**Hand-over after the visit: palletizing arm with a vacuum gripper frame**

The customer equips small board and packaging plants. Two people there still lift sheets and packs onto pallets by hand. He wants a palletizing arm that picks them up by suction, and would take 60 a year.

**The work**
- Flat-topped loads up to 40 kg, normally 1,200 × 1,000 mm and up to 200 mm high; smaller ones now and then.
- Pallets are 144 mm high. It must also pick the last sheet off one, and build stacks to 1,400 mm above the floor.
- Pallet centres up to 1,450 mm from the arm's own centre, spread over 240° around it.
- Three loads a minute, set down within 5 mm.

**The site**
- Floor bay 1,200 × 1,200 mm on a concrete slab, 2,900 mm clear height. Loads may swing outside the bay.
- The plant's hoist takes 1,000 kg, and the arm should arrive as one lift.
- Three-phase 400 V, 5 kW at most. Compressed air at 6 bar.
- Indoors, with board dust, two shifts. The customer builds an interlocked fence.

**What it must accept**
- Other grippers, on the standard flange ISO 9409-1-125-6-M10.

**Safety and service**
- A power cut, an air failure or an emergency stop must not drop the load or the arm.
- Fitters have hand tools and the hoist. They must be able to change any motor or gearbox without taking the machine off its floor fixings, and to secure the arm before working under it.

**Money**
- Build cost at most 15,000 euros, without the control cabinet. He has no budget for tooling that sixty machines a year can't repay.

**Design reasoning**

**Keeping gravity on one axis**

The load is 40 kg, and I allow 17 kg for the gripper. At 1,450 mm those 57 kg make 57 × 9.81 × 1.45 = 811 N m before any arm is counted. An articulated arm has to hold that at its shoulder all day, and needs links to keep the load level. A gantry needs legs outside the pallets, where I have no floor. I choose a column with a carriage that climbs it, and an arm that folds only in the horizontal plane. Gravity then falls on the lift alone, and the load stays level.

The shoulder could ride on the carriage of a fixed column, but near the ends of the 240° the arm would run into the column unless it stood far in front, and the lift would carry another drive. So the whole column turns, ±150°. The fixed arm reaches 800 mm to the elbow and the forearm 830 mm to the wrist: 1,630 mm straight, which leaves the elbow well bent at 1,450.

The lift travels 1,620 mm. The cup lips go from 138 mm above the floor, which presses them on a sheet lying on a 144 mm pallet, to 1,758 mm. A 200 mm pack crosses a 1,400 mm stack with 158 mm to spare.

**What each axis needs**

I estimate 69 kg for carriage, fixed arm and drives and 39 kg for the forearm. With gripper and load the lift carries 165 kg, or 1.62 kN. A counterweight for the 125 kg of empty arm would take the machine to about 905 kg, close to the hoist's limit, and add chains. A belt would put a wearing part between the arm and the motor's brake, and drop the arm if it broke. I use a module 3 rack and a 20-tooth pinion. A 1 kW servo of 3.2 N m through 20:1 gives 3.2 × 20 × 0.94 / 0.03 = 2.0 kN. Its 5 N m brake holds 5 × 20 / 0.03 = 3.3 kN.

At full reach the arm tilts the carriage with about 1.5 kN m. The guide blocks stand 245 mm apart, so each pair takes 6 kN and each block 3 kN, against a 38.7 kN rating. An overrun into the base's end stop raises this to an estimated 12 kN.

For the base, gripper and load alone are 57 × 1.63² = 151 kg m²; I allow 280 for everything, the motor's rotor included. A 1.5 kW servo of 7.2 N m drives a 30:1 right-angle reducer, and an 18-tooth pinion runs in the slewing ring's 90 teeth: 7.2 × 150 × 0.75 = 810 N m. That reaches 75°/s in about 0.45 s.

The elbow uses the same servo on a 121:1 cycloidal reducer, rated 412 N m. Load, gripper and forearm tilt it with about 640 N m; its own bearings take 1,666. The wrist turns some 10 kg m² with 100 N m, from a 400 W servo and a 100:1 planetary unit whose bearings carry the frame.

**Plate, not castings**

Drum, column and both arms could be cast, but four sets of large patterns don't repay themselves at 60 a year. I cut S235 plate by laser or plasma, roll or fold it and weld it. This asks for simple outlines, and for seats machined only where something must sit true, after welding and stress relief. The plates that fit between rolled or folded walls are cut 0.6 mm short a side, and the drum's deck 1 mm, so that they go in without fitting.

The column is a 12.7 mm face, 254 wide and 2,250 high, closed by a folded 7.94 mm channel. Its second moment of area is about 33 × 10⁶ mm⁴. The arm's 1.7 kN m over 2 m of height tilts it by ML/EI = 0.5 mrad, or 0.8 mm at the wrist. Rails and rack lie on welded pads, milled in one setting and then ground, so the face itself stays as cut.

The fixed arm is a U-shaped wall round the elbow, 214 wide and 123 deep, with floor and top. A bent elbow twists it with those 640 N m. Away from its openings, the closed box sees 640,000 / (2 × 24,600 × 4.76) = 2.7 MPa. The nose is open for the elbow drive, so a web closes the box behind it.

Weight counts at the far end, so the gripper is aluminium 6061: a plate with four windows over seven slotted bars. The same bars and plate in steel would add about 20 kg, half a payload. The carriage plate is aluminium too.

**Not dropping the load**

A cup seals on 60 mm and holds 2,827 mm² × 0.07 N/mm² = 198 N at −70 kPa. Ten hold 1.98 kN, five times the load's weight. They cover 728 × 930 mm, inside the normal load. Two zones of five lie crosswise over the frame, so either one alone keeps the load level.

The suction valves are normally open and keep drawing without electricity. A 4 litre receiver in the drum runs the ejectors for an estimated 6 s if the air fails, while the longest descent takes 1,620 / 420 = 3.9 s. A hand clamp on each rail, rated 2 kN, secures the arm for service.

Hydraulic absorbers of 310 J catch base, elbow and the lift's lower end. A rubber buffer serves the top, where weight works against the drive.

**Getting the base drive out from under the column**

The base servo and reducer lie in the drum, under everything. With the base at 135°, a 104 mm port in the turntable stands over the 100 mm pinion, which is drawn up through it. Servo and reducer then leave by a door 230 mm wide and 151 high; the reducer is 143 high. The reducer pivots on one dowel to set the mesh. That matters, because play at the ring's 225 mm pitch radius grows 6.4 times out to 1,450 mm.

Seven cables and one air hose run from the fixed arm through a drag chain to the mast, then down through the slewing ring. About a metre hangs free there to take the twist.

Assembly goes upwards: floor plate, drum with its drive, slewing ring, turntable, mast, rails, carriage, fixed arm, forearm, and last the gripper, built flat on a bench. The finished machine hangs from one M20 eye bolt in the mast's head, rated 1,200 kg.

**Against the brief**

The model below still lacks a backup supply for power cuts. It can't be released before that is settled and the most that the lift's brake holds is confirmed, nor while the other points left open below remain so.

- Load of 40 kg: met in normal work by the drives' rated torques, as the lift's 2.0 kN against 1.62 kN. The grip isn't shown: board leaks air, so the vacuum must be measured on the customer's sheets and packs, and a stronger ejector fitted, with a receiver to match, if it stays short of −70 kPa. Smaller loads need the ports of bare cups plugged.
- Pallet and stack heights: met, lips 138 to 1,758 mm.
- Reach and spread: met, 1,630 mm and 300°.
- Three a minute: to be tested. Two full lifts and two 240° swings take 14.1 s at full speed, which leaves 5.9 s for ramps and gripping.
- Within 5 mm: to be tested.
- Bay and height: met, 1,000 × 1,080 mm and 2,558 mm.
- One lift under 1,000 kg: met on an estimate of 780 kg; to be weighed. The 340 mm left above the mast for eye bolt and hook must be checked on site.
- Supply: met at rated torque. All four axes at full speed then deliver 2.8 kW, which leaves 2.2 kW for losses. Short peaks could go beyond that, so the controller caps the drives to keep the whole machine's draw to 5 kW. This may lengthen the ramps, and is to be tested. Air at 6 bar: the ejector is made for it, but what filter, receiver and hose take off must be included when the vacuum is measured.
- Flange: met, six M10 on a 125 mm circle round an 80 mm recess.
- Dust: to be tested. Rails and bearings are sealed, but the rack is bare and only oiled by a felt pinion. It also makes the fence necessary.
- Two shifts: not shown. The life of gearboxes, rack and welds at three loads a minute has to be worked out.
- Load and arm held through failures: not met until a backup supply is added, and then to be tested. One zone alone holds an estimated 850 N. That covers a swing at 620 N, but not a fall onto an 8 N m brake, at 1,040 N. So the lift's brake is one of 5 N m: it holds 3.3 kN, twice the lift's weight, and the fall comes to 392 + 648 × (3.3 − 1.62) / (5.3 − 1.62) = 690 N. But 5 N m is only the least that such a brake holds. The most must be checked with its supplier, since by the same sum 6.3 N m already brings 850 N. A power cut stops the plant's compressor too, and a leaking load then falls once the receiver is empty. So the cabinet needs a backup supply that lets the drives set the load down within the receiver's 6 s; its size has to be worked out. So has the place for a sheet or pack less than 138 mm high caught between pallets, since the lips stop 138 mm above the floor.
- Drives changed in place, arm secured: met by the layout, and by 2 kN a clamp against the loaded lift's 1.62 kN. If the base gearbox seizes away from 135°, the column and turntable must be hoisted off the drum first.
- Cost: not costed. Parts, bought units and assembly must be priced against the 15,000 euros before release. Welded plate, one servo type for two axes and bought drive units serve it.

Some margins are too thin to leave. A base overrun at full speed brings about 290 J to a 310 J absorber, and that rests on the 280 kg m² I allowed. The inertia must be worked out from the finished parts; if it is higher, the base needs a larger absorber or a lower speed. The wrist has no hard stop, only the controller's limit. An overrun could tear the vacuum hoses and drop the load, so a stop must be added. Torque peaks exceed the nominal ratings of the base, elbow and wrist reducers: 1,800 / 5 = 360 N m against 220 at the base. The suppliers must clear those peaks, or the drives must be limited. If the lift's brake falls on the way down, the load weighs about 1.8 times as much for a moment, which keeps elbow bearings and lift reducer within their ratings. With an 8 N m brake it would weigh 2.7 times as much. That would bring the elbow's bearings to 1.7 kN m, just over their rating, and the lift's reducer to some 130 N m against 120.

design.py (build123d, millimetres) builds the pieces and their assembly, and ends with product, the parts list, where each made piece names the folder of its shop programs. Its other words: bodies: what moves as one, the first standing still; joins: how the copies of a body hold; joints: a tree, each at 0 in the pose drawn; stops: copies that meet at the end of a range; couples: gears, screws, belts and cables; springs: their two ends; cables: drawn only; order: each copy with the way it comes from, and how far; show: about six seconds of the product at work; stands: false if it is held, hung or bolted down; mounted: what a wall, door or bench holds; carries: the load of its use; yearly: how many are made in a year; spec: the ratings, loads, sizes and flows of such a product; drives: what moves each axis; tools: tool points with their payload. Part 1 of 4:

FILE: design.py
"""Four-axis column palletizer: turning mast, rack lift, elbow, wrist and a two-tier suction frame."""
from functools import cache
from math import acos, asin, cos, degrees, pi, radians, sin, sqrt, tan

from build123d import *


def polar(r, angle):
    return r * cos(radians(angle)), r * sin(radians(angle))


def circle_of(d, count, start=0):
    return [polar(d / 2, start + 360 * k / count) for k in range(count)]


def row(count, pitch, middle=0):
    return [middle + pitch * (k - (count - 1) / 2) for k in range(count)]


def grid(xs, ys):
    return [(x, y) for x in xs for y in ys]


def both(v, middle=0):
    return [middle - v, middle + v]


# ---- Stock and standards
T2, T3, T5, T6, T8, T10, T13, T19, T25 = 1.9, 3.04, 4.76, 6.35, 7.94, 9.53, 12.7, 19.05, 25.4  # sheet and plate gauges
# Drum, turntable, mast and arms are welded and stress relieved before any seat or pilot is cut into them
FACED = 18.6  # T19 plate with one face ground flat, as the datum of its weldment
SEAT, RING_SEAT = 17.5, 16.5  # what is left of a T19 plate under a sunk seat: for a reducer or the mast, for the slewing ring
SPOT, RING_SPOT, SEAT_ROOM = T19 - SEAT, T19 - RING_SEAT, 1  # their depths, and the room round what stands in a seat that is no pilot
# A plate that goes between rolled or folded walls is cut that much short on each side. It is pushed home, into the nose or against one wall,
# and the weld fills the gap of 1.2 or less that is left; the deck lies on its ribs, and is wedged to the middle of the shell
FIT_UP, DECK_FIT = 0.6, 1
SEAM = 1  # root gap of a rolled wall's butt weld
WELD_CHAMFER = 4  # takes a bead that is dressed flush
PLAY, RING_PLAY = 0.04, 0.1  # taken off a spigot's diameter; added to the slewing ring's pilots
SLIP = 0.03  # added to the hole that slips over a dowel
PRESS = 0.03  # taken off the hole that a dowel is pressed into
LEAD_IN = 0.5
PITCH = {3: 0.5, 4: 0.7, 5: 0.8, 6: 1, 8: 1.25, 10: 1.5, 12: 1.75, 16: 2, 20: 2.5}
CLEAR = {3: 3.4, 4: 4.5, 5: 5.5, 6: 6.6, 8: 9, 10: 11, 12: 13.5, 16: 17.5}
CORE = {3: 2.5, 4: 3.3, 5: 4.2, 6: 5, 8: 6.8, 10: 8.5, 12: 10.2, 16: 14, 20: 17.5}
SINK = {6: (11, 6.6), 8: (15, 8.6), 10: (18, 10.6), 12: (20, 13)}  # counterbores for ISO 4762: diameter, depth
FLAT_HEAD = 2.24  # ISO 10642 head, in thread diameters
G18, G18_PITCH, G18_CORE, G18_DEPTH = 9.73, 0.907, 8.8, 8  # ISO 228 G1/8
G14, G14_PITCH, G14_CORE, G14_DEPTH = 13.16, 1.337, 11.8, 11  # ISO 228 G1/4
KEYS = {14: (5, 5, 2.3), 19: (6, 6, 2.8), 22: (6, 6, 2.8), 35: (10, 8, 3.3)}  # DIN 6885 by shaft: width, height, depth in the hub
KEYWAY_R, PINION_FILLET = 0.5, 0.8  # no sharp corner goes into the quench

UPPER_ARM, FOREARM = 800, 830  # base to elbow, elbow to wrist
BASE_POSE, ELBOW_POSE, WRIST_POSE = -16, -52, -19
BASE_SWING, ELBOW_SWING, WRIST_SWING = 150, 120, 180  # each way from straight
LIFT_DOWN, LIFT_UP = 775, 845  # at the bottom the cups press on the last sheet of a 144 high pallet
LIMIT_BEYOND, BUFFER_BEYOND = 5, 25  # past each end of the lift's range: its limit switch, and its buffer

# ---- End stops of base, elbow and the lift's lower end: shock absorbers, square to what strikes them at half stroke
ABSORBER_D, ABSORBER_PITCH, ABSORBER_L, ABSORBER_THREAD, ABSORBER_STROKE = 33, 1.5, 138, 83, 23
PLUNGER_D, PLUNGER_L, PLUNGER_ROD, ABSORBER_NUT = 25, 12, 10, (41, 7)
STOP_W, STOP_SET = 46, 65  # the block that an absorber is screwed into, and how far it stands behind the plunger's face
BASE_STOP_AT, BASE_STOP_R, STOP_ANGLE, EAR_R, EAR_SWEEP, RIM_GAP = 154, 356, 25, 404, 34, 60  # the turntable's rim passes the blocks by 5
STOP_LUG, STOP_LUG_LAP = (38.1, 50.8, 23), 9  # under the turntable's edge
ELBOW_STOP_AT, ELBOW_STOP_R, ELBOW_STOP_DROP = 126, 180, 34

# ---- Mastering: a pin passes through both links when the axis stands at its mark
BASE_ZERO, BASE_ZERO_D = (84, 184), 10  # base at 0
ELBOW_ZERO_R, ELBOW_ZERO_AT, ELBOW_ZERO_DEPTH, WRIST_ZERO, ZERO_D = 100, 110, 12, (-73, 0), 6  # elbow at 110 degrees, wrist at 0

# ---- Hand holes in mast and fixed arm
HAND_HOLE, HAND_HOLE_R, HAND_COVER, HAND_SCREWS = (140, 90), 30, (170, 120), grid(both(75), both(50))

# ---- Floor plate and drum
FLOOR_W, FLOOR_L, FLOOR_R = 1000, 1080, 40
ANCHORS = grid(both(400), both(430))
ANCHOR_H = 60
FLOOR_EYES = circle_of(680, 4, 22.5)  # M16 for DIN 580 eye bolts, to lift the bare plate; the foot ring covers them
DRUM_D, DRUM_H, DRUM_SEAM = 740, 191, 301
FOOT_RING_D, FOOT_RING_BORE, RIM_BORE = 786, 620, 660
RIBS, RIB_W, RIB_FOOT, RIB_H, RIB_SNIPE = 8, 80, 50, 151, 12
RIB_R = sqrt((DRUM_D / 2 - T8) ** 2 - (T8 / 2) ** 2)  # each rib is pushed out against the shell
DRUM_SCREWS = circle_of(766, RIBS)
DECK_D, CABLE_BORE, GLAND_D = DRUM_D - 2 * T8 - 2 * DECK_FIT, 120, 60
DECK_WINDOWS, DECK_WINDOW_D = [polar(175, a) for a in (-70, -15, 40, 155)], 130
DECK_HOLDS, DECK_HOLD_D = circle_of(510, 4), 9  # the welded drum is screwed down through these to be milled, inside the ribs' ends
PORT_ANGLE, PORT_W, PORT_H, PORT_R, PORT_L, PORT_IN = 67.5, 203.2, 127, 9.5, 45, 340  # connector port at the back
PORT_SWEEP = 2 * degrees(asin((PORT_W / 2 + FIT_UP) / (DRUM_D / 2 - T8)))
DOOR_ANGLE, DOOR_SWEEP, DOOR_LAP, DOOR_H, DOOR_VENT = 112.5, 37, 3.5, 165, 6  # the base servo comes out here; the gap below lets air in
DOOR_SCREWS = grid(both((DOOR_SWEEP + DOOR_LAP) / 2), [30, 130])  # degrees from the door's middle, height
PANEL_W, PANEL_H, PANEL_T, PANEL_R, PANEL_OPENING = 250, 140, T6, 8, (180, 104)
PANEL_SCREWS = grid(both(114), both(45))
PANEL_WING = 95  # carries the air filter
SOCKETS = grid(both(40, 18), [8])  # size 16B bulkhead housings, upright: 82 x 35 cut-out, M4 on 103 x 32
SOCKET_CUT, SOCKET_HOLES, SOCKET_LEVERS = (35, 82), grid(both(16), both(51.5)), (57, 136)  # the last is the size over both locking levers
SOCKET_SCREWS = [(x + u, y + v) for x, y in SOCKETS for u, v in SOCKET_HOLES]
AIR_INLET, DRAIN, BULKHEAD_HOLE, EARTH, FLOOR_EARTH, EARTH_THREAD = (-70, 26), (-70, -26), 16.5, (18, 0), (20, 230), 9
FILTER_AT, FILTER_W, FILTER_OUT, FILTER_PORT, FILTER_BRACKET = (-175, AIR_INLET[1]), 40, 40, 16, 2.5
FILTER_HOLES = grid(both(28), [30])
FILTER_SCREWS = [(FILTER_AT[0] + x, FILTER_AT[1] + y) for x, y in FILTER_HOLES]
LOCK_WASHER, LUG_T, LUG_REACH = (11, 6.4, 0.7), 0.8, 20
RECEIVER_D, RECEIVER_L, RECEIVER_WALL, RECEIVER_END, RECEIVER_FOOT = 125, 380, 3, 25, 4  # 4 litres of air on the floor plate, inside the drum
RECEIVER_X, RECEIVER_Y, RECEIVER_Z = -30, -140, 92  # +x toward the connector port
RECEIVER_HOLES, RECEIVER_THREAD = grid(both(90), both(80)), 12
RECEIVER_IN, RECEIVER_OUT, RECEIVER_SWITCH, PRESSURE_SWITCH = (-20, 16), (20, 16), (0, -20), (22, 40)  # from its axis; diameter and length
DRAIN_X, DRAIN_Z = 150, 14  # the elbow under its belly, from which the air's pressure drives the condensate to the valve on the panel
DRUM_Z = T25 + T10
DECK_Z = DRUM_Z + RIB_H

# ---- Base drive
SLEW_D, SLEW_H, SLEW_OUTER_H, SLEW_INNER_Z, SLEW_RACE, SLEW_BALL = 650, 57, 48, 12, 560, 20
LIP_PRESS = 0.9  # how far a seal's lip is bent by its counterface
SLEW_OUTER_CIRCLE, SLEW_INNER_CIRCLE = 612, 505
SLEW_OUTER_SCREWS, SLEW_INNER_SCREWS = circle_of(SLEW_OUTER_CIRCLE, 24, 7.5), circle_of(SLEW_INNER_CIRCLE, 24)  # the outer ones straddle the ribs
SLEW_NIPPLE = 120
BASE_MODULE, BASE_TEETH, SLEW_TEETH, BASE_RATIO, BASE_PINION_ANGLE = 5, 18, 90, 30, 225
BASE_CENTRES = BASE_MODULE * (SLEW_TEETH - BASE_TEETH) / 2
BASE_PINION_AT = polar(BASE_CENTRES, BASE_PINION_ANGLE)
# The pinion is one piece with its shank, which is keyed into the reducer's hollow shaft and drawn down by one screw. It is pulled up through the
# turntable's mesh port with the base at 135 degrees; servo and reducer then come out through the drum's door, and the robot stays on its floor plate
BASE_PINION_H, BASE_COLLAR_D, BASE_COLLAR_H, BASE_SHAFT, BASE_SHANK, PINION_WAY = 44, 55, 20, 35, 75, 70
DRAW_SCREW, DRAW_THREAD, SHANK_GAP, PULLER_HOLES, PULLER_THREAD = 12, 28, 2, grid([0], both(25)), 16
BACKLASH, BASE_BACKLASH, ROOT_FILLET = 0.06, 0.02, 0.48  # in modules
HYPOID_W, HYPOID_H, HYPOID_DROP, HYPOID_REACH, HYPOID_HUB, HYPOID_STEP = 130, 140, 72, 125, 3, 4
HYPOID_FLANGE, HYPOID_FLANGE_T, HYPOID_CIRCLE, HYPOID_THREAD = 170, 24, 145, 22
HYPOID_HOLES = [polar(HYPOID_CIRCLE / 2, BASE_PINION_ANGLE + a) for a in both(90) + both(135)]  # those that the slewing ring leaves uncovered
HYPOID_PIVOT, HYPOID_DOWEL = polar(HYPOID_CIRCLE / 2, BASE_PINION_ANGLE - 112.5), (10, 24)
HYPOID_CLEAR, HYPOID_SINK = 12, (20, 5)  # the reducer swings about its one dowel in these wide holes, to set the backlash
# Plugged ports behind the mast: the turntable brings them over every slewing screw, the reducer's screws, and the pinion, whose mesh is greased there
PORT_D, MESH_PORT_D, PLUG_DEPTH = 22, 104, 9
SLEW_PORTS, MESH_PORT = [polar(SLEW_OUTER_CIRCLE / 2, a) for a in both(30, 75)], (0, BASE_CENTRES)
TABLE_D = 680
DECK_SEAT = (SLEW_D + RING_PLAY, SLEW_RACE - 2)  # outer and inner diameter
TABLE_SEAT = (SLEW_RACE - 1 + RING_PLAY, BASE_MODULE * (SLEW_TEETH - 3))
SLEW_Z = DECK_Z + RING_SEAT
TABLE_Z = SLEW_Z + SLEW_H - RING_SPOT
FOOT_Z = TABLE_Z + SEAT
BASE_STOP_Z = (DRUM_Z + DRUM_H + T5 + TABLE_Z) / 2  # midway between rim and turntable

# ---- Mast; x across, -y toward the arm, heights from the foot's top
MAST_Z, MAST_H = FOOT_Z + FACED, 2250
FOOT_W, FOOT_FRONT, FOOT_BACK, FOOT_R = 390, -140, 150, 12
FOOT_NOTCH = MESH_PORT_D + 12  # round the mesh port's plug
FOOT_BOLTS = grid(both(170), row(5, 55)) + grid(both(98), [122])
FOOT_DOWELS, FOOT_DOWEL = grid(both(132), [0]), (12, 30)
FACE_W, FACE_Y = 254, -91
FACE_BACK = FACE_Y + T13
BACK_W, BACK_Y, BACK_BEND = 180, 84, 12.7
BACK_DEPTH = BACK_Y - FACE_BACK
GUSSET_X, GUSSET_W, GUSSET_H = 62, 60, 150
CAP_W, CAP_FRONT, CAP_SHOULDER, CAP_TAIL_W, CAP_BACK = 316, -196, -80, 196, 90
CAP_SCREWS = grid(both(52), both(48))
HOIST_EYE = 20  # the whole robot, arm folded, hangs from a DIN 580 M20 eye bolt (1200 kg) in the mast's head, through a plugged hole in the cap
RAIL_X, RAIL_L, RAIL_MIDDLE = 103, 2200, 1138
RAIL_W, RAIL_H, RAIL_WAIST, RAIL_SINK = 28, 26, 20.5, (14, 12)  # size 30 profile rail, M8 at 80
RAIL_HOLES = row(28, 80)
BLOCK_W, BLOCK_L, BLOCK_BODY, BLOCK_H, BLOCK_GAP = 60, 97.4, 70, 45, 6
BLOCK_HOLES = grid(both(20), both(20))
RAIL_PAD_W, RAIL_PAD_T, RAIL_CHAMFER = 38.1, 9.2, 1  # the seat is cut out of a T13 bar, whose rest is the datum shoulder
STRIP_X, STRIP_L, STRIP_MIDDLE, STRIP_W, STRIP_LEG, STRIP_LIP, THIN_BEND = 163, 2176, 1121, 58, 55, 18, 2.5
STRIP_SCREW_X, STRIP_HOLES = 117, row(6, 400)
LIFT_BUFFER = (40, 40, 8, 9)  # diameter, height, stud, stud length
LIFT_BUFFER_Y, LIFT_STOP_X, LIFT_STOP_W, CAP_BUFFER_X, BUFFER_POST_D, BUFFER_THREAD = -158, 16, 60, 50, 38.1, 12

# ---- Carriage; heights from its lower edge
CARRIAGE_W, CARRIAGE_H, CARRIAGE_T = 310, 352, 25
CARRIAGE_Z = MAST_Z + 958
BUFFER_POST_H = MAST_Z + MAST_H - LIFT_BUFFER[1] - BUFFER_BEYOND - LIFT_UP - CARRIAGE_H - CARRIAGE_Z
CARRIAGE_Y = FACE_Y - RAIL_PAD_T - BLOCK_H
BLOCKS = grid(both(RAIL_X), [54, 299])
BLOCK_SCREWS = [(x + u, y + v) for x, y in BLOCKS for u, v in BLOCK_HOLES]
# A hand clamp on each rail, between its two blocks, holds 2 kN; the loaded lift weighs 1.62 kN. Both are tightened, by a key that passes between
# strip and carriage, before anyone works under the arm or takes off the lift's servo or reducer
RAIL_CLAMPS = grid(both(RAIL_X), [(BLOCKS[0][1] + BLOCKS[1][1]) / 2])
RAIL_CLAMP_L, RAIL_CLAMP_KEY, RAIL_CLAMP_THREAD, RAIL_CLAMP_HOLES = 39, 39.5, 8, grid(both(11), both(11))
RAIL_CLAMP_SCREWS = [(x + u, y + v) for x, y in RAIL_CLAMPS for u, v in RAIL_CLAMP_HOLES]
FLANGE_W, FLANGE_H, FLANGE_R = 300, 222, 4
FLANGE_SCREWS = grid(row(4, 90), both(94, FLANGE_H / 2)) + grid(both(135), [FLANGE_H / 2])
FLANGE_DOWELS, SMALL_DOWEL = grid(both(135), [FLANGE_H / 2 + 47]), (8, 24)
LIFT_MODULE, LIFT_TEETH, LIFT_RATIO, FELT_TEETH = 3, 20, 20, 17
LIFT_AT, LIFT_WINDOW = (8, 283), 88
LIFT_SHAFT, LIFT_HUB_D, LIFT_PINION_H, PAD_GAP = 22, 44, 42, 1  # both pinions end that far off the plane of the rack's pad
LIFT_WASHER, HEAD_PROUD = (32, 5, 8), 1.5  # diameter, thickness, screw
LIFT_BOX_W, LIFT_BOX_L, LIFT_NOSE_D, LIFT_NOSE_L = 90, 127, 80, 28
LIFT_BOX_HOLES = circle_of(100, 4, 45)
BRACKET_W, BRACKET_H, BRACKET_T, BRACKET_R = 140, 116, 12.3, 6
BRACKET_SLOTS = grid(both(55), both(46))
MESH_SLOT, THICK_WASHER = 4, (21, 8.4, 4)  # travel for setting the lift's backlash, and the washer that bridges it
TOOTH = pi * LIFT_MODULE
RACK_W, RACK_TEETH, RACK_HOLE_IN, RACK_SINK = 30, 216, 17, (14, 9)  # standard module 3 rack, 30 x 30, sixteen holes
RACK_L = RACK_TEETH * TOOTH
RACK_X = LIFT_AT[0] + LIFT_MODULE * LIFT_TEETH / 2  # pitch line
RACK_HOLES = row(16, RACK_L / 16)
RACK_MIDDLE = CARRIAGE_Z - MAST_Z + LIFT_AT[1] - 11 * TOOTH
RACK_SCREWS = [RACK_MIDDLE + y for y in RACK_HOLES]
RACK_BACK = RACK_X - LIFT_MODULE + RACK_W
RACK_PAD_W, RACK_PAD_BAR, RACK_PAD_T, RACK_PAD_L, RACK_PAD_FROM = 25.4, 22.225, 18.7, 2130, 112  # the seat is cut out of the bar; it stays behind the teeth's roots
RACK_SHOULDER = 4  # what is left of the bar behind the rack: it sets the rack parallel to the rails, and the pinion presses the rack against it
RACK_PAD_X = RACK_BACK + RACK_SHOULDER - RACK_PAD_W / 2
FELT_AT = (RACK_X - LIFT_MODULE * FELT_TEETH / 2, LIFT_AT[1] - 18 * TOOTH)  # behind the arm's hollow, from where it is oiled and drawn out
FELT_WAY, HOLDER_D, HOLDER_T, HOLDER_WAY, HOLDER_SCREWS, FELT_STUD, OIL_WAY = 60, 80, 10, 84, grid(both(35), [0]), 14, 3
LUBRICATOR_D, LUBRICATOR_L = 52, 62

# ---- Drag chain behind the right strip
CHAIN_X, CHAIN_Y, CHAIN_R, CHAIN_LINK = 127.5, 30, 75, 36
CHAIN_SECTION, CHAIN_ROOM, CHAIN_END_T, CHAIN_SHELF = (56, 35), (42, 25), 8, 1.5
CHAIN_END_L, CHAIN_LUG, CLAMP_H = CHAIN_END_T + CHAIN_LINK / 2, 14, 10
CHAIN_HOLES = grid(both(14, CHAIN_X), [-24])  # from a leg's middle, toward the other leg
CHAIN_BAND = (CHAIN_SECTION[0] - CHAIN_ROOM[0]) / 2
CHAIN_BANDS = grid(both((CHAIN_SECTION[0] - CHAIN_BAND) / 2), both((CHAIN_SECTION[1] - CHAIN_BAND) / 2))
CHAIN_ANCHOR_Z, CHAIN_LOOP_Z = 1296, 802
ANCHOR_Y, ANCHOR_W, ANCHOR_L, ANCHOR_LEG, ANCHOR_BEND, ANCHOR_OPENING, ANCHOR_WINDOW_R = 83, 94, 75, 60, 3, (48, 30), 3
ANCHOR_HOLES = grid([48], [28, 48])  # y, height above the anchor
TRAY_W, TRAY_Y, TRAY_LEG, TRAY_LIP, TRAY_L, TRAY_MIDDLE, TRAY_SCREW_Y = 69, 126, 86, 45, 960, 505, 50
TRAY_HOLES = row(4, 280)
GUIDE_W, GUIDE_T, GUIDE_PLAY, GUIDE_Y = 19.05, 7.938, 1.5, 28  # two bars close the chain's trough
MAST_ENTRY, ENTRY_SWING = 1215, 150  # the bundle's gland in the mast's back, and how far behind the axis the bundle comes round to it
TRUNK = dict(zip(grid(row(4, -10), both(6.25)), (8, 6.5, 9, 6.5, 7, 6.5, 8, 6.5)))  # each lane of the main bundle, with its cable's diameter; power and air lie outside the shelf
MAST_LEADS = dict.fromkeys(grid(row(3, 7), [16]), 4)  # lanes of the two limit switches' leads and the mast's earth
BUNDLE_Z, BUNDLE_END = 70, 170  # its height in the drum, and where it fans out toward the connector port
LIMIT_Y, LIMIT_PROUD, LIMIT_IN, DOG_W, DOG_X, DOG_L = 2, 6, 47, 19.05, 98.5, 70  # once tripped, a switch stays covered through the buffer's whole stroke
LIMIT_HEIGHTS = [CARRIAGE_Z - T10 - MAST_Z + v for v in (-LIFT_DOWN - LIMIT_BEYOND, DOG_L + LIFT_UP + LIMIT_BEYOND)]
TIE_HEIGHT = MAST_ENTRY - 85
MAST_HAND_Y, MAST_HAND_HEIGHTS = -10, [*LIMIT_HEIGHTS, TIE_HEIGHT]  # in the left leg, across from the switches and the earth screw
CHAIN_ARM_OUTLINE = [(55, -178), (224, -178), (224, -8), (125, -8), (125, 16), (DOG_X, 16), (DOG_X, -32.5), (169, -32.5), (169, -145.5), (55, -145.5)]
CHAIN_ARM_SCREWS, CARRIAGE_THREAD = [70, 105], 18
DUCT_X, DUCT_W, DUCT_H, DUCT_L, DUCT_Y = 210, 46, 34, 130, -150
DUCT_POSTS = [-155, -100]

# ---- Fixed arm; origin on the elbow axis, +x toward the mast
ARM_Z, ARM_W, ARM_H, NOSE_H = CARRIAGE_Z + 47, 214, 123, 74
ARM_L = UPPER_ARM + CARRIAGE_Y - CARRIAGE_T - FACED
ARM_IN = ARM_W - 2 * T5 - 2 * FIT_UP
SLOPE_FOOT, SLOPE_TOP, SLOPE_R = 87, 152, 25
ARM_SEAT_L, ARM_WEB_X, ARM_MID = 265, 272, (ARM_H + T6 - T5) / 2
ARM_ENTRY, ARM_DROP, ARM_HAND_X, DROP_D = (ARM_L - 80, ARM_MID), (325, 0), ARM_L - 105, 44
ARM_TOP_HOLE, LEAD_D = (ARM_L - 28, 78), 30
CYCLO_D, CYCLO_PILOT, CYCLO_FLANGE, CYCLO_SPIGOT, CYCLO_OUT_D, CYCLO_CENTRE, ELBOW_RATIO = 190, 160, 28, 6, 120, 50, 121  # size 40 cycloidal reducer
CYCLO_SCREWS, CYCLO_OUT_SCREWS, CYCLO_DOWEL = circle_of(175, 16, 11.25), circle_of(95, 8, 22.5), (47.5, 0)
ADAPTER_BASE, ADAPTER_NECK, ADAPTER_H, ADAPTER_TOP, ADAPTER_BORE = 14, 110, 66, 14, 80
GREASE_PORTS, PILOT_O_RING, PILOT_GAP = [polar(67, a) for a in both(25)], 105, 2  # one fills and one vents
ELBOW_GAP, SPACER_T, SPACER_SPIGOT = 22, 10, 5
SPACER_FOOT, SPACER_RELIEF = 148, 0.5  # the spacer stands on its foot in the forearm's seat, with its rim clear
CYCLO_DROP = SEAT + ELBOW_GAP - SPACER_T

# ---- Forearm; origin on the wrist axis, +x toward the elbow
FORE_W, FORE_H, FORE_NOSE_H, FORE_NOSE_SWEEP = 176, 104, 68, 140
FORE_Z = ARM_Z - ELBOW_GAP - FORE_H
FORE_IN = FORE_W - 2 * T5 - 2 * FIT_UP
FORE_TOP_FROM, ELBOW_PLATE_L, WRIST_SEAT_L = 90, 205, 100
FORE_WEBS, FORE_MID = [106, 600], (FORE_H + T6 - T5) / 2
REAR_SWEEP, (REAR_FROM, REAR_TO) = 26, both(16, FORE_MID)  # cable window in the elbow end
LOOP_R, LOOP_DEPTH, LOOP_BEND, LOOP_BELLY = 150, 220, 60, (220, -53)  # the cables' slack loop behind the elbow
LUG_R, LUG_L, LUG_H = 108, 34, 18  # takes the mastering pin
ELBOW_ACCESS, COVER_D, COVER_SCREWS = 124, 160, circle_of(142, 4, 45)
HATCH_X, HATCH_L, HATCH_W, HATCH_R, HATCH_OPENING = 410, 340, 156, 10, (300, 108)
HATCH_SCREWS = grid(row(3, 150), both(67))
HOSE_HOLE = (140, 0)
EJECTOR_X, EJECTOR_SIZE, EJECTOR_HOLES = -70, (110, 60, 55), grid(both(45), both(20))
BOARD_X, BOARD_L, BOARD_W, BOARD_T, BOARD_R, STANDOFF_H = 75, 76, 90, 1.6, 3, 10
BOARD_HOLES = grid(both(33), both(40))

# ---- Wrist
WRIST_RATIO, WRIST_BOX_H, WRIST_BOX_D, WRIST_FLANGE_D, WRIST_FLANGE_T, WRIST_PILOT, WRIST_OUT_D = 100, 105, 96, 118, 8, 90, 63
WRIST_BOX_SCREWS, WRIST_BOX_PLUG = circle_of(109, 8, 22.5), (9, 20)  # the plug over the input's clamp screw: diameter, and depth under the motor
# The reducer's own tapered roller bearings carry the frame. Its output flange is ISO 9409-1-50: a 31.5 recess, seven M6 and a 6 dowel on 50
WRIST_DOWEL_AT, *WRIST_OUT_SCREWS = circle_of(50, 8)
WRIST_DROP, WRIST_RECESS, WRIST_DOWEL, WRIST_DOWEL_IN = 12.5, (31.5, 6), (6, 20), 6
HUB_D, HUB_H, HUB_GAP, HUB_NECK, HUB_SPIGOT_L, HUB_RECESS, HUB_THREAD = 126, 28, 2.5, 72, 4, 10, 17
HUB_Z = FORE_Z - HUB_GAP - HUB_H
HUB_TOP = HUB_H + HUB_GAP + SEAT - WRIST_DROP
HUB_CIRCLE, HUB_DOWEL_IN = 102, 10
HUB_SCREWS, HUB_DOWEL_AT = circle_of(HUB_CIRCLE, 6, 15), polar(HUB_CIRCLE / 2, 45)
TOOL_D, TOOL_T, TOOL_SPIGOT = 160, 12.7, 3
TOOL_CIRCLE, TOOL_PILOT, TOOL_RECESS, TOOL_DOWEL = 125, 80, 6, (10, 20)  # ISO 9409-1-125-6-M10: recess and pin hole are empty, for the tool to fill
TOOL_SCREWS, TOOL_DOWEL_AT = circle_of(TOOL_CIRCLE, 6, 30), (TOOL_CIRCLE / 2, 0)
PILOT_RING_BORE, PILOT_RING_H, PILOT_RING_TIGHT = 70, 15, 0.09
TOOL_Z = HUB_Z - TOOL_T

# ---- Suction frame; heights from the tool plate's face
BAR_W, BAR_T, BAR_SLOT = 38.1, 12.7, 17
CROSS_BARS, CUP_BARS = row(3, 406), row(4, 288)
CROSS_BAR_L, CUP_BAR_L = 902, 850
CROSS_SLOTS = [(y, 85) for y in both(355) + both(80)]  # middle, length
CUP_X, MID_CUP_X = 331, 87
CUP_SLOTS = [(x, 92) for x in both(CUP_X)] + [(x, 72) for x in both(MID_CUP_X)]
POST_D, POST_H, POST_THREAD, POST_YS = 15.875, 77.5, 20, row(3, 176)
POSTS = [p for p in grid(CROSS_BARS, POST_YS) if p != (0, 0)]
FRAME_W, FRAME_R, WINDOW_SIZE, WINDOW_R = 392, 3, (315, 130), 5
WINDOWS = grid(both(227.5), both(90))
CUPS = grid(both(CUP_X), CUP_BARS) + grid([-MID_CUP_X], CUP_BARS[1:3])
CROSS_BAR_Z = -T10 - POST_H - BAR_T
CUP_BAR_Z = CROSS_BAR_Z - BAR_T
STEM_TOP, STEM_SLEEVE, STEM_BOTTOM, STEM_SPRING, STEM_TRAVEL, STEM_ROD = 58, 32, -22, 42, 20, 10  # from the cup bar's underside
COLLAR_D, COLLAR_H, CUP_D, CUP_SEAL, CUP_NECK, CUP_H, CUP_LOBES = 29, 11, 66, 60, 44, 28, 12
CUP_TOP = STEM_BOTTOM - STEM_SPRING - COLLAR_H
MANIFOLD_X, MANIFOLD_L, MANIFOLD_W, MANIFOLD_T, MANIFOLD_GALLERY = 200, 96, 31.75, 19.05, 66
MANIFOLD_PORTS, MANIFOLD_SCREWS = row(3, 18, -8), [30, 41]
FITTING_H = 19
CLIP_X, CLIP_SIZE, CLIP_LANE, HOSE_LOOP = 112, (28, 12, 10), 8, (275, 125)  # holds the two vacuum hoses after their slack loop

# ---- Servos: frame, corner circle, stack and whole length, rear end, pilot, hole circle and thread, shaft, plugs (height, diameter, length),
# rating plate (side, height, width, length; with no side it is on the encoder's end)
SERVO_130 = dict(frame=130, corner=164, flange=12, stack=135, length=176, bell=(95, 14), encoder=75, pilot=(110, 5), holes=(145, 8), shaft=(22, 55), brake=0, plugs=[(62, 26, 34), (112, 20, 34)],
                 plate=(90, 100, 40, 40))
SERVO_80 = dict(frame=80, corner=104, flange=9, stack=165, length=200, bell=(78, 5), encoder=76, pilot=(70, 3), holes=(90, 6), shaft=(19, 35), brake=36, plugs=[(118, 17, 16), (148, 14, 16)],
                plate=(None, 0, 20, 40))
SERVO_60 = dict(frame=60, corner=80, flange=8, stack=72, length=93, bell=(58, 3), encoder=68, pilot=(50, 3), holes=(70, 5), shaft=(14, 30), brake=0, plugs=[(28, 14, 9), (54, 12, 9)],
                plate=(180, 39, 30, 42))
SERVO_SEAM, RATING_PLATE_T = 0.8, 0.5

UP, DOWN = (Align.CENTER, Align.CENTER, Align.MIN), (Align.CENTER, Align.CENTER, Align.MAX)
FLIP = Rot(180, 0, 0)


# ---- Features that many pieces share; each acts on the part being built
def on(z, points, turn=Location()):
    return [Pos(x, y, z) * turn for x, y in points]


def through(points, d):
    with Locations(*points):
        Hole(d / 2)


def blind(places, d, depth):
    with Locations(*places):
        Cylinder(d / 2, depth, align=DOWN, mode=Mode.SUBTRACT)


def drilled(places, d, depth):
    blind(places, d, depth)
    with Locations(*[p * Pos(0, 0, -depth) * FLIP for p in places]):
        Cone(d / 2, 0, d / 2 / tan(radians(59)), align=UP, mode=Mode.SUBTRACT)


def tapped(places, m, depth):
    blind(places, m, depth)
    drilled(places, CORE[m], depth + 3 * PITCH[m])


def counterbored(places, m, sink=None):
    through(places, CLEAR[m])
    blind(places, *(sink or SINK[m]))


def countersunk(places, m):
    with Locations(*places):
        CounterSinkHole(CLEAR[m] / 2, FLAT_HEAD * m / 2, counter_sink_angle=90)


def disc(d, z0, z1, mode=Mode.ADD):
    with Locations((0, 0, z0)):
        Cylinder(d / 2, z1 - z0, align=UP, mode=mode)


def bore(d, z0, z1):
    disc(d, z0, z1, Mode.SUBTRACT)


def hexagon(across, z0, z1):
    with BuildSketch(Plane.XY.offset(z0), mode=Mode.PRIVATE) as sketch:
        RegularPolygon(across / 2, 6, major_radius=False)
    extrude(sketch.sketch, z1 - z0)


def keyway(shaft, z0, z1):
    width, _, depth = KEYS[shaft]
    with BuildSketch(Plane.XY.offset(z0), mode=Mode.PRIVATE) as sketch:
        RectangleRounded(shaft / 2 + depth, width, KEYWAY_R, align=(Align.MIN, Align.CENTER))
    extrude(sketch.sketch, z1 - z0, mode=Mode.SUBTRACT)


def curved_plate(r0, r1, z0, z1, middle, sweep, mode=Mode.ADD):
    revolve(profile((r0, z0), (r1, z0), (r1, z1), (r0, z1)).rotate(Axis.Z, middle - sweep / 2), Axis.Z, sweep, mode=mode)


def hand_holes(places, depth):
    with BuildSketch(mode=Mode.PRIVATE) as opening:
        RectangleRounded(*HAND_HOLE, HAND_HOLE_R)
    for place in places:
        extrude(place * opening.sketch, -depth, mode=Mode.SUBTRACT)


def radial(r, points, middle):
    """Places on a cylinder's outside, from (degrees beside middle, height)."""
    return [Rot(0, 0, middle + angle) * Pos(r, 0, z) * Rot(0, 90, 0) for angle, z in points]


def rims(part, d, z):
    """The circular edges of that diameter at that height."""
    return [e for e in part.edges().filter_by(GeomType.CIRCLE) if abs(2 * e.radius - d) < 0.01 and abs(e.arc_center.Z - z) < 0.01]


# ---- Sketches that many pieces share
def annulus(d, hole):
    with BuildSketch() as sketch:
        Circle(d / 2)
        Circle(hole / 2, mode=Mode.SUBTRACT)
    return sketch.sketch


def round_nosed(width, length):
    """Round about the origin, square at x = length."""
    with BuildSketch() as sketch:
        Circle(width / 2)
        Rectangle(length, width, align=(Align.MIN, Align.CENTER))
    return sketch.sketch


def nose_plate(width, length):
    """Pushed home into the nose of a wall that is rolled about the origin."""
    return Pos(-FIT_UP, 0) * round_nosed(width, length + FIT_UP)


def folded(points, t, radius):
    """A sheet's section along its middle line, with bends of that inner radius, in the XZ plane."""
    with BuildSketch(Plane.XZ) as sketch:
        with BuildLine():
            FilletPolyline(*points, radius=radius + t / 2)
        trace(line_width=t)
    return sketch.sketch


def profile(*points):
    """A half section to revolve: (radius, height)."""
    with BuildSketch(Plane.XZ) as sketch:
        with BuildLine():
            Polyline(*points, close=True)
        make_face()
    return sketch.sketch


def clipped_square(side, corner):
    with BuildSketch() as sketch:
        Rectangle(side, side)
        Circle(corner / 2, mode=Mode.INTERSECT)
    return sketch.sketch


def involute(module, teeth, above=1, below=1.25, backlash=BACKLASH, hobbed=False):
    """A 20 degree spur gear's outline, with a tooth on +x."""
    pitch = module * teeth / 2
    base, tip, root = pitch * cos(radians(20)), pitch + above * module, pitch - below * module
    unrolled = lambda r: tan(acos(min(base / r, 1))) - acos(min(base / r, 1))
    half = lambda r: degrees((pi / 2 - backlash) * module / 2 / pitch + unrolled(pitch) - unrolled(r))
    start = max(base, root - 0.5)
    radii = [start + (tip - start) * k / 4 for k in range(5)]
    with BuildSketch() as tooth:
        with BuildLine():
            for side in (1, -1):
                Spline(*[polar(r, side * half(r)) for r in radii])
                Line(polar(start, side * half(start)), polar(root - 1, side * half(start)))
            ThreePointArc(polar(tip, half(tip)), (tip, 0), polar(tip, -half(tip)))
            Line(polar(root - 1, half(start)), polar(root - 1, -half(start)))
        make_face()
    with BuildSketch() as gear:
        Circle(root)
        with PolarLocations(0, teeth):
            add(tooth.sketch)
        if hobbed:
            fillet([v for v in gear.vertices() if abs(Vector(v).length - root) < 0.01 and abs(v.Y) > 0.01], ROOT_FILLET * module)
    return gear.sketch


# ================================================================ Base
DRUM_FLOOR = Rot(0, 0, PORT_ANGLE) * Pos(0, 0, T25)
RECEIVER = DRUM_FLOOR * Pos(RECEIVER_X, RECEIVER_Y)
FLOOR_RECEIVER_HOLES = [RECEIVER * Pos(*p) for p in RECEIVER_HOLES]


def make_floor_plate():
    with BuildPart() as plate:
        with BuildSketch():
            RectangleRounded(FLOOR_W, FLOOR_L, FLOOR_R)
        extrude(amount=T25)
        through(ANCHORS, CLEAR[16])
        through(DRUM_SCREWS, 10)
        through(FLOOR_EYES, 16)
        tapped(FLOOR_RECEIVER_HOLES, 6, RECEIVER_THREAD)
        tapped(on(T25, [FLOOR_EARTH]), 6, EARTH_THREAD)
    return plate.part


def make_foot_ring():
    with BuildPart() as ring:
        extrude(annulus(FOOT_RING_D, FOOT_RING_BORE), T10)
        through(DRUM_SCREWS, CLEAR[10])
    return ring.part


SHELL_DOOR_HOLES = radial(DRUM_D / 2, DOOR_SCREWS, DOOR_ANGLE - DRUM_SEAM)
EAR_NOTCH = EAR_SWEEP + 2 * degrees(DECK_FIT / (DRUM_D / 2))


def make_drum_shell():
    """Rolled, with its seam on +x."""
    outer, inner = DRUM_D / 2, DRUM_D / 2 - T8
    with BuildPart() as shell:
        revolve(profile((inner, 0), (outer, 0), (outer, DRUM_H), (inner, DRUM_H)), Axis.Z, 360 - degrees(SEAM / inner))
        curved_plate(inner - 1, outer + 1, *both(PORT_H / 2 + FIT_UP, RIB_H / 2 + FIT_UP), PORT_ANGLE - DRUM_SEAM, PORT_SWEEP, Mode.SUBTRACT)
        curved_plate(inner - 1, outer + 1, 0, RIB_H, DOOR_ANGLE - DRUM_SEAM, DOOR_SWEEP, Mode.SUBTRACT)
        curved_plate(inner - 1, outer + 1, RIB_H, DRUM_H, STOP_ANGLE - DRUM_SEAM, EAR_NOTCH, Mode.SUBTRACT)
        blind(SHELL_DOOR_HOLES, 6, T8 + 1)
    return shell.part


DOOR_HALF = DOOR_SWEEP / 2 + DOOR_LAP


def make_drum_door():
    """Rolled to the drum, with one edge on +x."""
    with BuildPart() as door:
        curved_plate(DRUM_D / 2, DRUM_D / 2 + T3, DOOR_VENT, DOOR_H, DOOR_HALF, 2 * DOOR_HALF)
        blind(radial(DRUM_D / 2 + T3, DOOR_SCREWS, DOOR_HALF), CLEAR[6], T3 + 1)
    return door.part


def make_drum_rib():
    with BuildPart() as rib:
        with BuildSketch() as outline:
            Polygon((0, 0), (0, RIB_H), (-RIB_W, RIB_H), (-RIB_FOOT, 0), align=None)
            chamfer(outline.vertices().group_by(Axis.X)[-1], RIB_SNIPE)  # clears the ring welds
        extrude(amount=T8)
    return rib.part


DECK_PIVOT, *DECK_DRIVE_HOLES = [(BASE_PINION_AT[0] + x, BASE_PINION_AT[1] + y) for x, y in (HYPOID_PIVOT, *HYPOID_HOLES)]
HYPOID_SEAT = HYPOID_FLANGE + 2 * SEAT_ROOM


def make_deck():
    """The slewing ring's seat and pilot are sunk into its top, the reducer's seat into its underside; its ear carries the stop blocks."""
    with BuildPart() as deck:
        with BuildSketch():
            add(annulus(DECK_D, GLAND_D))
            with Locations(*DECK_WINDOWS):
                Circle(DECK_WINDOW_D / 2, mode=Mode.SUBTRACT)
            with Locations(BASE_PINION_AT):
                Circle(PINION_WAY / 2, mode=Mode.SUBTRACT)
        extrude(amount=T19)
        curved_plate(DECK_D / 2 - 1, EAR_R, 0, T19, STOP_ANGLE, EAR_SWEEP)
        extrude(Pos(0, 0, RING_SEAT) * annulus(*DECK_SEAT), RING_SPOT, mode=Mode.SUBTRACT)
        chamfer(rims(deck, DECK_SEAT[0], T19), LEAD_IN)
        blind(on(0, [BASE_PINION_AT], FLIP), HYPOID_SEAT, SPOT)
        through(SLEW_OUTER_SCREWS, 12)
        through(DECK_DRIVE_HOLES, HYPOID_CLEAR)
        blind(on(T19, DECK_DRIVE_HOLES), *HYPOID_SINK)
        through([DECK_PIVOT], HYPOID_DOWEL[0] - PRESS)
        through(DECK_HOLDS, DECK_HOLD_D)
        through([BASE_ZERO], BASE_ZERO_D)
    return deck.part


def make_drum_rim():
    with BuildPart() as rim:
        curved_plate(RIM_BORE / 2, DRUM_D / 2, 0, T5, STOP_ANGLE + 180, 360 - RIM_GAP)
    return rim.part


def make_port_tube():
    with BuildPart() as tube:
        with BuildSketch():
            RectangleRounded(PORT_W, PORT_H, PORT_R)
            RectangleRounded(PORT_W - 2 * T5, PORT_H - 2 * T5, PORT_R - T5, mode=Mode.SUBTRACT)
        extrude(amount=PORT_L)
    return tube.part


def make_port_flange():
    with BuildPart() as flange:
        with BuildSketch():
            RectangleRounded(PANEL_W, PANEL_H, PANEL_R)
            RectangleRounded(*PANEL_OPENING, PANEL_R, mode=Mode.SUBTRACT)
        extrude(amount=T10)
        through(PANEL_SCREWS, 6)
    return flange.part


def make_connector_panel():
    with BuildPart() as panel:
        with BuildSketch():
            with Locations((-PANEL_WING / 2, 0)):
                RectangleRounded(PANEL_W + PANEL_WING, PANEL_H, PANEL_R)
            with Locations(*SOCKETS):
                RectangleRounded(*SOCKET_CUT, 2, mode=Mode.SUBTRACT)
        extrude(amount=PANEL_T)
        through(PANEL_SCREWS, CLEAR[6])
        through(SOCKET_SCREWS, 4)
        through([AIR_INLET, DRAIN], BULKHEAD_HOLE)
        through(FILTER_SCREWS, 5)
        through([EARTH], 6)
    return panel.part


BASE_PINION_TOP = BASE_COLLAR_H + BASE_PINION_H
BASE_KEY_L, LIFT_KEY_L = 63, 32


def key_floor(shaft):
    """How far the floor of a DIN 6885 keyseat lies from the shaft's axis."""
    _, height, depth = KEYS[shaft]
    return shaft / 2 + depth - 0.3 - height


def key_place(shaft, z):
    return Pos(key_floor(shaft), 0, z) * Rot(0, 90, 0)


BASE_KEY = key_place(BASE_SHAFT, -BASE_SHANK / 2)


def make_base_pinion():
    """Its collar stands on the reducer's hollow shaft at z = 0; a puller takes it by the two threads in its top."""
    shank, (sink, sink_depth) = BASE_SHAFT - PLAY, SINK[DRAW_SCREW]
    with BuildPart() as pinion:
        extrude(Pos(0, 0, BASE_COLLAR_H) * involute(BASE_MODULE, BASE_TEETH, backlash=BASE_BACKLASH, hobbed=True), BASE_PINION_H)
        disc(BASE_COLLAR_D, 0, BASE_COLLAR_H)
        disc(shank, -BASE_SHANK, 0)
        counterbored([Pos(0, 0, BASE_PINION_TOP)], DRAW_SCREW)
        fillet(rims(pinion, shank, 0) + rims(pinion, BASE_COLLAR_D, BASE_COLLAR_H) + rims(pinion, sink, BASE_PINION_TOP - sink_depth), PINION_FILLET)
        chamfer(rims(pinion, shank, -BASE_SHANK), LEAD_IN)
        with BuildSketch(Plane(BASE_KEY)):
            SlotOverall(BASE_KEY_L, KEYS[BASE_SHAFT][0])
        extrude(amount=BASE_SHAFT / 2, mode=Mode.SUBTRACT)
        tapped(on(BASE_PINION_TOP, PULLER_HOLES), 8, PULLER_THREAD)
    return pinion.part


def absorber_block(reach, width=STOP_W):
    """Tapped for an absorber about the origin, and welded on at x = reach."""
    with BuildPart() as block:
        extrude(round_nosed(width, reach), T25)
        through([(0, 0)], ABSORBER_D)
    return block.part


def make_stop_block():
    return absorber_block(BASE_STOP_Z - DECK_Z - T19)


def make_stop_lug():
    with BuildPart() as lug:
        Box(*STOP_LUG, align=UP)
    return lug.part


def foot_outline(room=0):
    with BuildSketch() as outline, Locations((0, (FOOT_FRONT + FOOT_BACK) / 2)):
        RectangleRounded(FOOT_W + 2 * room, FOOT_BACK - FOOT_FRONT + 2 * room, FOOT_R + room)
    return outline.sketch


def make_turntable():
    """The inner ring's seat and pilot are sunk into its underside, the mast's seat into its top."""
    with BuildPart() as table:
        extrude(annulus(TABLE_D, CABLE_BORE), T19)
        extrude(annulus(*TABLE_SEAT), RING_SPOT, mode=Mode.SUBTRACT)
        chamfer(rims(table, TABLE_SEAT[0], 0), LEAD_IN)
        extrude(Pos(0, 0, SEAT) * foot_outline(SEAT_ROOM), SPOT, mode=Mode.SUBTRACT)
        countersunk(on(T19, SLEW_INNER_SCREWS), 12)
        through(FOOT_BOLTS, 16)
        through(FOOT_DOWELS, FOOT_DOWEL[0] - PRESS)
        through(SLEW_PORTS, PORT_D)
        through([MESH_PORT], MESH_PORT_D)
        through([BASE_ZERO], BASE_ZERO_D)
    return table.part


# ================================================================ Mast
def make_mast_foot():
    """Its underside is ground flat on the welded mast, and the rails' seats are cut square to it."""
    with BuildPart() as foot:
        extrude(foot_outline(), FACED)
        through([(0, 0)], CABLE_BORE)
        through([MESH_PORT], FOOT_NOTCH)
        through(FOOT_BOLTS, CLEAR[16])
        through(FOOT_DOWELS, FOOT_DOWEL[0] + SLIP)
    return foot.part


FACE_RAIL_HOLES = grid(both(RAIL_X), [RAIL_MIDDLE + y for y in RAIL_HOLES])
FACE_RACK_HOLES = grid([RACK_X + RACK_HOLE_IN], RACK_SCREWS)
FACE_STRIP_HOLES = grid(both(STRIP_SCREW_X), [STRIP_MIDDLE + y for y in STRIP_HOLES])


def make_mast_face():
    with BuildPart() as face:
        Box(FACE_W, MAST_H, T13, align=(Align.CENTER, Align.MIN, Align.MIN))
        through(FACE_RAIL_HOLES + FACE_RACK_HOLES, 8)
        through(FACE_STRIP_HOLES, 5)
    return face.part


def right_leg(y, height):
    """A place on the outside of the mast channel's right leg, in the channel's coordinates."""
    return Pos(BACK_W / 2, height, BACK_Y - y) * Rot(0, 90, 0)


BACK_TRAY_HOLES = [right_leg(TRAY_SCREW_Y, TRAY_MIDDLE + y) for y in TRAY_HOLES]
BACK_ANCHOR_HOLES = [right_leg(y, CHAIN_ANCHOR_Z - MAST_Z + h) for y, h in ANCHOR_HOLES]
BACK_LIMIT_HOLES = [right_leg(LIMIT_Y, h) for h in LIMIT_HEIGHTS]
BACK_EARTH_HOLE = right_leg(MAST_HAND_Y, TIE_HEIGHT)
BACK_HAND_HOLES = [right_leg(MAST_HAND_Y, h) * Pos(0, 0, -BACK_W) * FLIP * Rot(0, 0, 90) for h in MAST_HAND_HEIGHTS]
BACK_COVER_HOLES = [hole * Pos(*p) for hole in BACK_HAND_HOLES for p in HAND_SCREWS]


def make_mast_back():
    x = (BACK_W - T8) / 2
    with BuildPart() as channel:
        extrude(folded([(-x, BACK_DEPTH), (-x, T8 / 2), (x, T8 / 2), (x, BACK_DEPTH)], T8, BACK_BEND), MAST_H, dir=(0, 1, 0))
        through([(0, MAST_ENTRY)], GLAND_D)
        hand_holes(BACK_HAND_HOLES, T8)
        blind([*BACK_ANCHOR_HOLES, BACK_EARTH_HOLE], 6, T8)
        blind(BACK_LIMIT_HOLES, 12, T8)
        blind(BACK_TRAY_HOLES + BACK_COVER_HOLES, 5, T8)
    return channel.part


def make_hand_hole_cover():
    with BuildPart() as cover:
        with BuildSketch():
            RectangleRounded(*HAND_COVER, HATCH_R)
        extrude(amount=T3)
        through(HAND_SCREWS, CLEAR[5])
    return cover.part


def make_mast_head():
    """Welded all round, since the robot is hoisted by it."""
    front, back = FACE_BACK, BACK_Y - T8 - 2 * FIT_UP
    with BuildPart() as head:
        with BuildSketch() as outline:
            with Locations((-FIT_UP, (front + back) / 2)):
                Rectangle(BACK_W - 2 * T8 - 2 * FIT_UP, back - front)
            fillet(outline.vertices().group_by(Axis.Y)[-1], BACK_BEND - FIT_UP)
        extrude(amount=T19)
        chamfer(head.edges().group_by(Axis.Z)[-1], WELD_CHAMFER)
        through(CAP_SCREWS, 10)
        through([(0, 0)], HOIST_EYE)
    return head.part


def make_gusset():
    with BuildPart() as gusset:
        with BuildSketch():
            Polygon((RIB_SNIPE, 0), (GUSSET_W, 0), (GUSSET_W, RIB_SNIPE), (RIB_SNIPE, GUSSET_H), (0, GUSSET_H), (0, RIB_SNIPE), align=None)
        extrude(amount=T8)
    return gusset.part


def make_rail_pad():
    """The shoulders, and the seats of both rails and the rack, are milled in one setting of the welded mast; then the seats are ground together."""
    with BuildPart() as pad:
        Box(RAIL_PAD_W, RAIL_L, T13, align=UP)
        with Locations((-RAIL_W / 2, 0, RAIL_PAD_T)):
            Box(RAIL_PAD_W, RAIL_L, T13, align=(Align.MIN, Align.CENTER, Align.MIN), mode=Mode.SUBTRACT)
        through(grid([0], RAIL_HOLES), CLEAR[8])
    return pad.part


RACK_PAD_HOLES = [(x - RACK_PAD_X, y - RACK_PAD_FROM) for x, y in FACE_RACK_HOLES]

def make_rack_pad():
    with BuildPart() as pad:
        Box(RACK_PAD_W, RACK_PAD_L, RACK_PAD_BAR, align=(Align.CENTER, Align.MIN, Align.MIN))
        with Locations((RACK_BACK - RACK_PAD_X, 0, RACK_PAD_T)):
            Box(RACK_PAD_W, RACK_PAD_L, RACK_PAD_BAR, align=(Align.MAX, Align.MIN, Align.MIN), mode=Mode.SUBTRACT)
        through(RACK_PAD_HOLES, CLEAR[8])
    return pad.part


def make_lift_stop():
    return absorber_block(FACE_Y - LIFT_BUFFER_Y, LIFT_STOP_W)


def make_mast_cap():
    with BuildPart() as cap:
        with BuildSketch() as outline:
            side = [(CAP_W / 2, CAP_FRONT), (CAP_W / 2, CAP_SHOULDER), (CAP_TAIL_W / 2, CAP_BACK)]
            Polygon(*side, *[(-x, y) for x, y in reversed(side)], align=None)
            fillet(outline.vertices(), FLANGE_R)
        extrude(amount=T10)
        through(CAP_SCREWS, CLEAR[10])
        through([(0, 0)], PORT_D)
    return cap.part


def make_buffer_post():
    """Hangs under the cap, so that the rack outlasts the buffer's whole stroke."""
    with BuildPart() as post:
        disc(BUFFER_POST_D, 0, BUFFER_POST_H)
        tapped([Pos(0, 0, BUFFER_POST_H)], LIFT_BUFFER[2], BUFFER_THREAD)
    return post.part


def make_side_strip():
    m = T2 / 2
    with BuildPart() as strip:
        extrude(folded([(m, STRIP_LEG), (m, m), (STRIP_W - m, m), (STRIP_W - m, STRIP_LIP)], T2, THIN_BEND), STRIP_L / 2, both=True)
        blind([Pos(0, y, STRIP_X - STRIP_SCREW_X) * Rot(0, -90, 0) for y in STRIP_HOLES], CLEAR[5], T2)
    return strip.part


def make_chain_tray():
    """A channel behind the chain's fixed run; its long leg is screwed to the mast."""
    m = T2 / 2
    with BuildPart() as tray:
        extrude(folded([(m, TRAY_LEG), (m, m), (TRAY_W - m, m), (TRAY_W - m, TRAY_LIP)], T2, THIN_BEND), TRAY_L / 2, both=True)
        blind([Pos(0, y, TRAY_Y - TRAY_SCREW_Y) * Rot(0, -90, 0) for y in TRAY_HOLES], CLEAR[5], T2)
    return tray.part


def make_chain_guide():
    with BuildPart() as guide:
        Box(GUIDE_W, GUIDE_T, TRAY_L)
    return guide.part


ANCHOR_WINDOW = (CHAIN_X - BACK_W / 2, CHAIN_Y + CHAIN_R - ANCHOR_Y)
ANCHOR_CHAIN_HOLES = [(x - BACK_W / 2, ANCHOR_WINDOW[1] + y) for x, y in CHAIN_HOLES]


def make_chain_anchor():
    m = T3 / 2
    with BuildPart() as anchor:
        extrude(folded([(m, ANCHOR_LEG), (m, m), (ANCHOR_L, m)], T3, ANCHOR_BEND), ANCHOR_W / 2, both=True)
        with BuildSketch(), Locations(ANCHOR_WINDOW):
            RectangleRounded(*ANCHOR_OPENING, ANCHOR_WINDOW_R)
        extrude(amount=T3, mode=Mode.SUBTRACT)
        through(ANCHOR_CHAIN_HOLES, CLEAR[5])
        blind([Pos(0, y - ANCHOR_Y, h) * Rot(0, -90, 0) for y, h in ANCHOR_HOLES], CLEAR[6], T3)
    return anchor.part


# ================================================================ Carriage and fixed arm
BRACKET_SCREWS = [(LIFT_AT[0] + x, LIFT_AT[1] + y) for x, y in BRACKET_SLOTS]
CARRIAGE_HOLDER_HOLES = [(FELT_AT[0] + x, FELT_AT[1] + y) for x, y in HOLDER_SCREWS]
CARRIAGE_EDGE_HOLES = [Pos(x, 0, CARRIAGE_T / 2) * Rot(90, 0, 0) for x in CHAIN_ARM_SCREWS]


def make_carriage_plate():
    with BuildPart() as plate:
        with BuildSketch():
            RectangleRounded(CARRIAGE_W, CARRIAGE_H, FLANGE_R, align=(Align.CENTER, Align.MIN))
        extrude(amount=CARRIAGE_T)
        through([LIFT_AT], LIFT_WINDOW)
        counterbored(on(CARRIAGE_T, BLOCK_SCREWS), 8)
        counterbored(on(CARRIAGE_T, RAIL_CLAMP_SCREWS), 6)
        through(FLANGE_SCREWS, 10)
        through(BRACKET_SCREWS, 8)
        through([FELT_AT], FELT_WAY)
        chamfer(rims(plate, FELT_WAY, CARRIAGE_T), LEAD_IN)
        through(CARRIAGE_HOLDER_HOLES, 5)
        through(FLANGE_DOWELS, SMALL_DOWEL[0] - PRESS)
        tapped(CARRIAGE_EDGE_HOLES, 8, CARRIAGE_THREAD)
    return plate.part


HOLDER_H = CARRIAGE_T + HOLDER_T


def make_felt_holder():
    """Leads the lubricator's oil into the felt pinion's axle; the felt comes out with it through the carriage."""
    spigot = FELT_WAY - PLAY
    with BuildPart() as holder:
        disc(spigot, 0, CARRIAGE_T)
        disc(HOLDER_D, CARRIAGE_T, HOLDER_H)
        chamfer(rims(holder, spigot, 0) + rims(holder, HOLDER_D, HOLDER_H), LEAD_IN)
        through([(0, 0)], CORE[8])
        blind([FLIP], 8, FELT_STUD + 2)
        drilled([Pos(0, 0, HOLDER_H)], G14_CORE, G14_DEPTH + 3)
        blind([Pos(0, 0, HOLDER_H)], G14, G14_DEPTH)
        through(HOLDER_SCREWS, CLEAR[5])
    return holder.part


def make_lift_bracket():
    with BuildPart() as bracket:
        with BuildSketch():
            RectangleRounded(BRACKET_W, BRACKET_H, BRACKET_R)
            with Locations(*BRACKET_SLOTS):
                SlotCenterToCenter(MESH_SLOT, CLEAR[8], mode=Mode.SUBTRACT)
        extrude(amount=BRACKET_T)
        through([(0, 0)], LIFT_NOSE_D)
        chamfer(rims(bracket, LIFT_NOSE_D, BRACKET_T), LEAD_IN)
        countersunk(on(0, LIFT_BOX_HOLES, FLIP), 6)
    return bracket.part


def make_lift_pinion():
    with BuildPart() as pinion:
        extrude(involute(LIFT_MODULE, LIFT_TEETH, hobbed=True), RACK_W)
        disc(LIFT_HUB_D, RACK_W, LIFT_PINION_H)
        fillet(rims(pinion, LIFT_HUB_D, RACK_W), PINION_FILLET)
        bore(LIFT_SHAFT, 0, LIFT_PINION_H)
        chamfer(rims(pinion, LIFT_SHAFT, LIFT_PINION_H) + rims(pinion, LIFT_HUB_D, LIFT_PINION_H), LEAD_IN)
        keyway(LIFT_SHAFT, 0, LIFT_PINION_H)
    return pinion.part


def make_lift_washer():
    d, t, m = LIFT_WASHER
    with BuildPart() as washer:
        disc(d, 0, t)
        chamfer(rims(washer, d, t), LEAD_IN)
        through([(0, 0)], CLEAR[m])
        with Locations(Pos(0, 0, t) * FLIP):
            Cone(FLAT_HEAD * m / 2 - HEAD_PROUD, CLEAR[m] / 2, (FLAT_HEAD * m - CLEAR[m]) / 2 - HEAD_PROUD, align=UP, mode=Mode.SUBTRACT)
    return washer.part


CHAIN_ARM_CHAIN_HOLES = [(x, CHAIN_Y - CHAIN_R - y) for x, y in CHAIN_HOLES]
CHAIN_ARM_HOLES = grid(CHAIN_ARM_SCREWS, [CARRIAGE_Y - CARRIAGE_T / 2])


def make_chain_arm():
    """Reaches round the right strip to the drag chain, and carries the limit switches' dog."""
    with BuildPart() as arm:
        with BuildSketch() as outline:
            Polygon(*CHAIN_ARM_OUTLINE, align=None)
            fillet(outline.vertices(), 5)
        extrude(amount=T10)
        through(CHAIN_ARM_HOLES + grid([DUCT_X], DUCT_POSTS), CLEAR[8])
        through(CHAIN_ARM_CHAIN_HOLES, CLEAR[5])
    return arm.part


def make_limit_dog():
    with BuildPart() as dog:
        Box(T6, DOG_W, DOG_L - T10, align=UP)
    return dog.part


def make_cable_duct():
    x, m = (DUCT_W - T2) / 2, T2 / 2
    with BuildPart() as duct:
        extrude(folded([(-x, DUCT_H), (-x, m), (x, m), (x, DUCT_H)], T2, THIN_BEND), DUCT_L / 2, both=True)
        through([(0, y - DUCT_Y) for y in DUCT_POSTS], CLEAR[8])
    return duct.part


def make_arm_flange():
    """Its back is ground flat on the welded arm, and the elbow's seat is cut square to it."""
    with BuildPart() as flange:
        with BuildSketch():
            RectangleRounded(FLANGE_W, FLANGE_H, FLANGE_R, align=(Align.CENTER, Align.MIN))
        extrude(amount=FACED)
        counterbored(on(FACED, FLANGE_SCREWS), 10)
        through(FLANGE_DOWELS, SMALL_DOWEL[0] + SLIP)
        through([FELT_AT], HOLDER_WAY)
    return flange.part
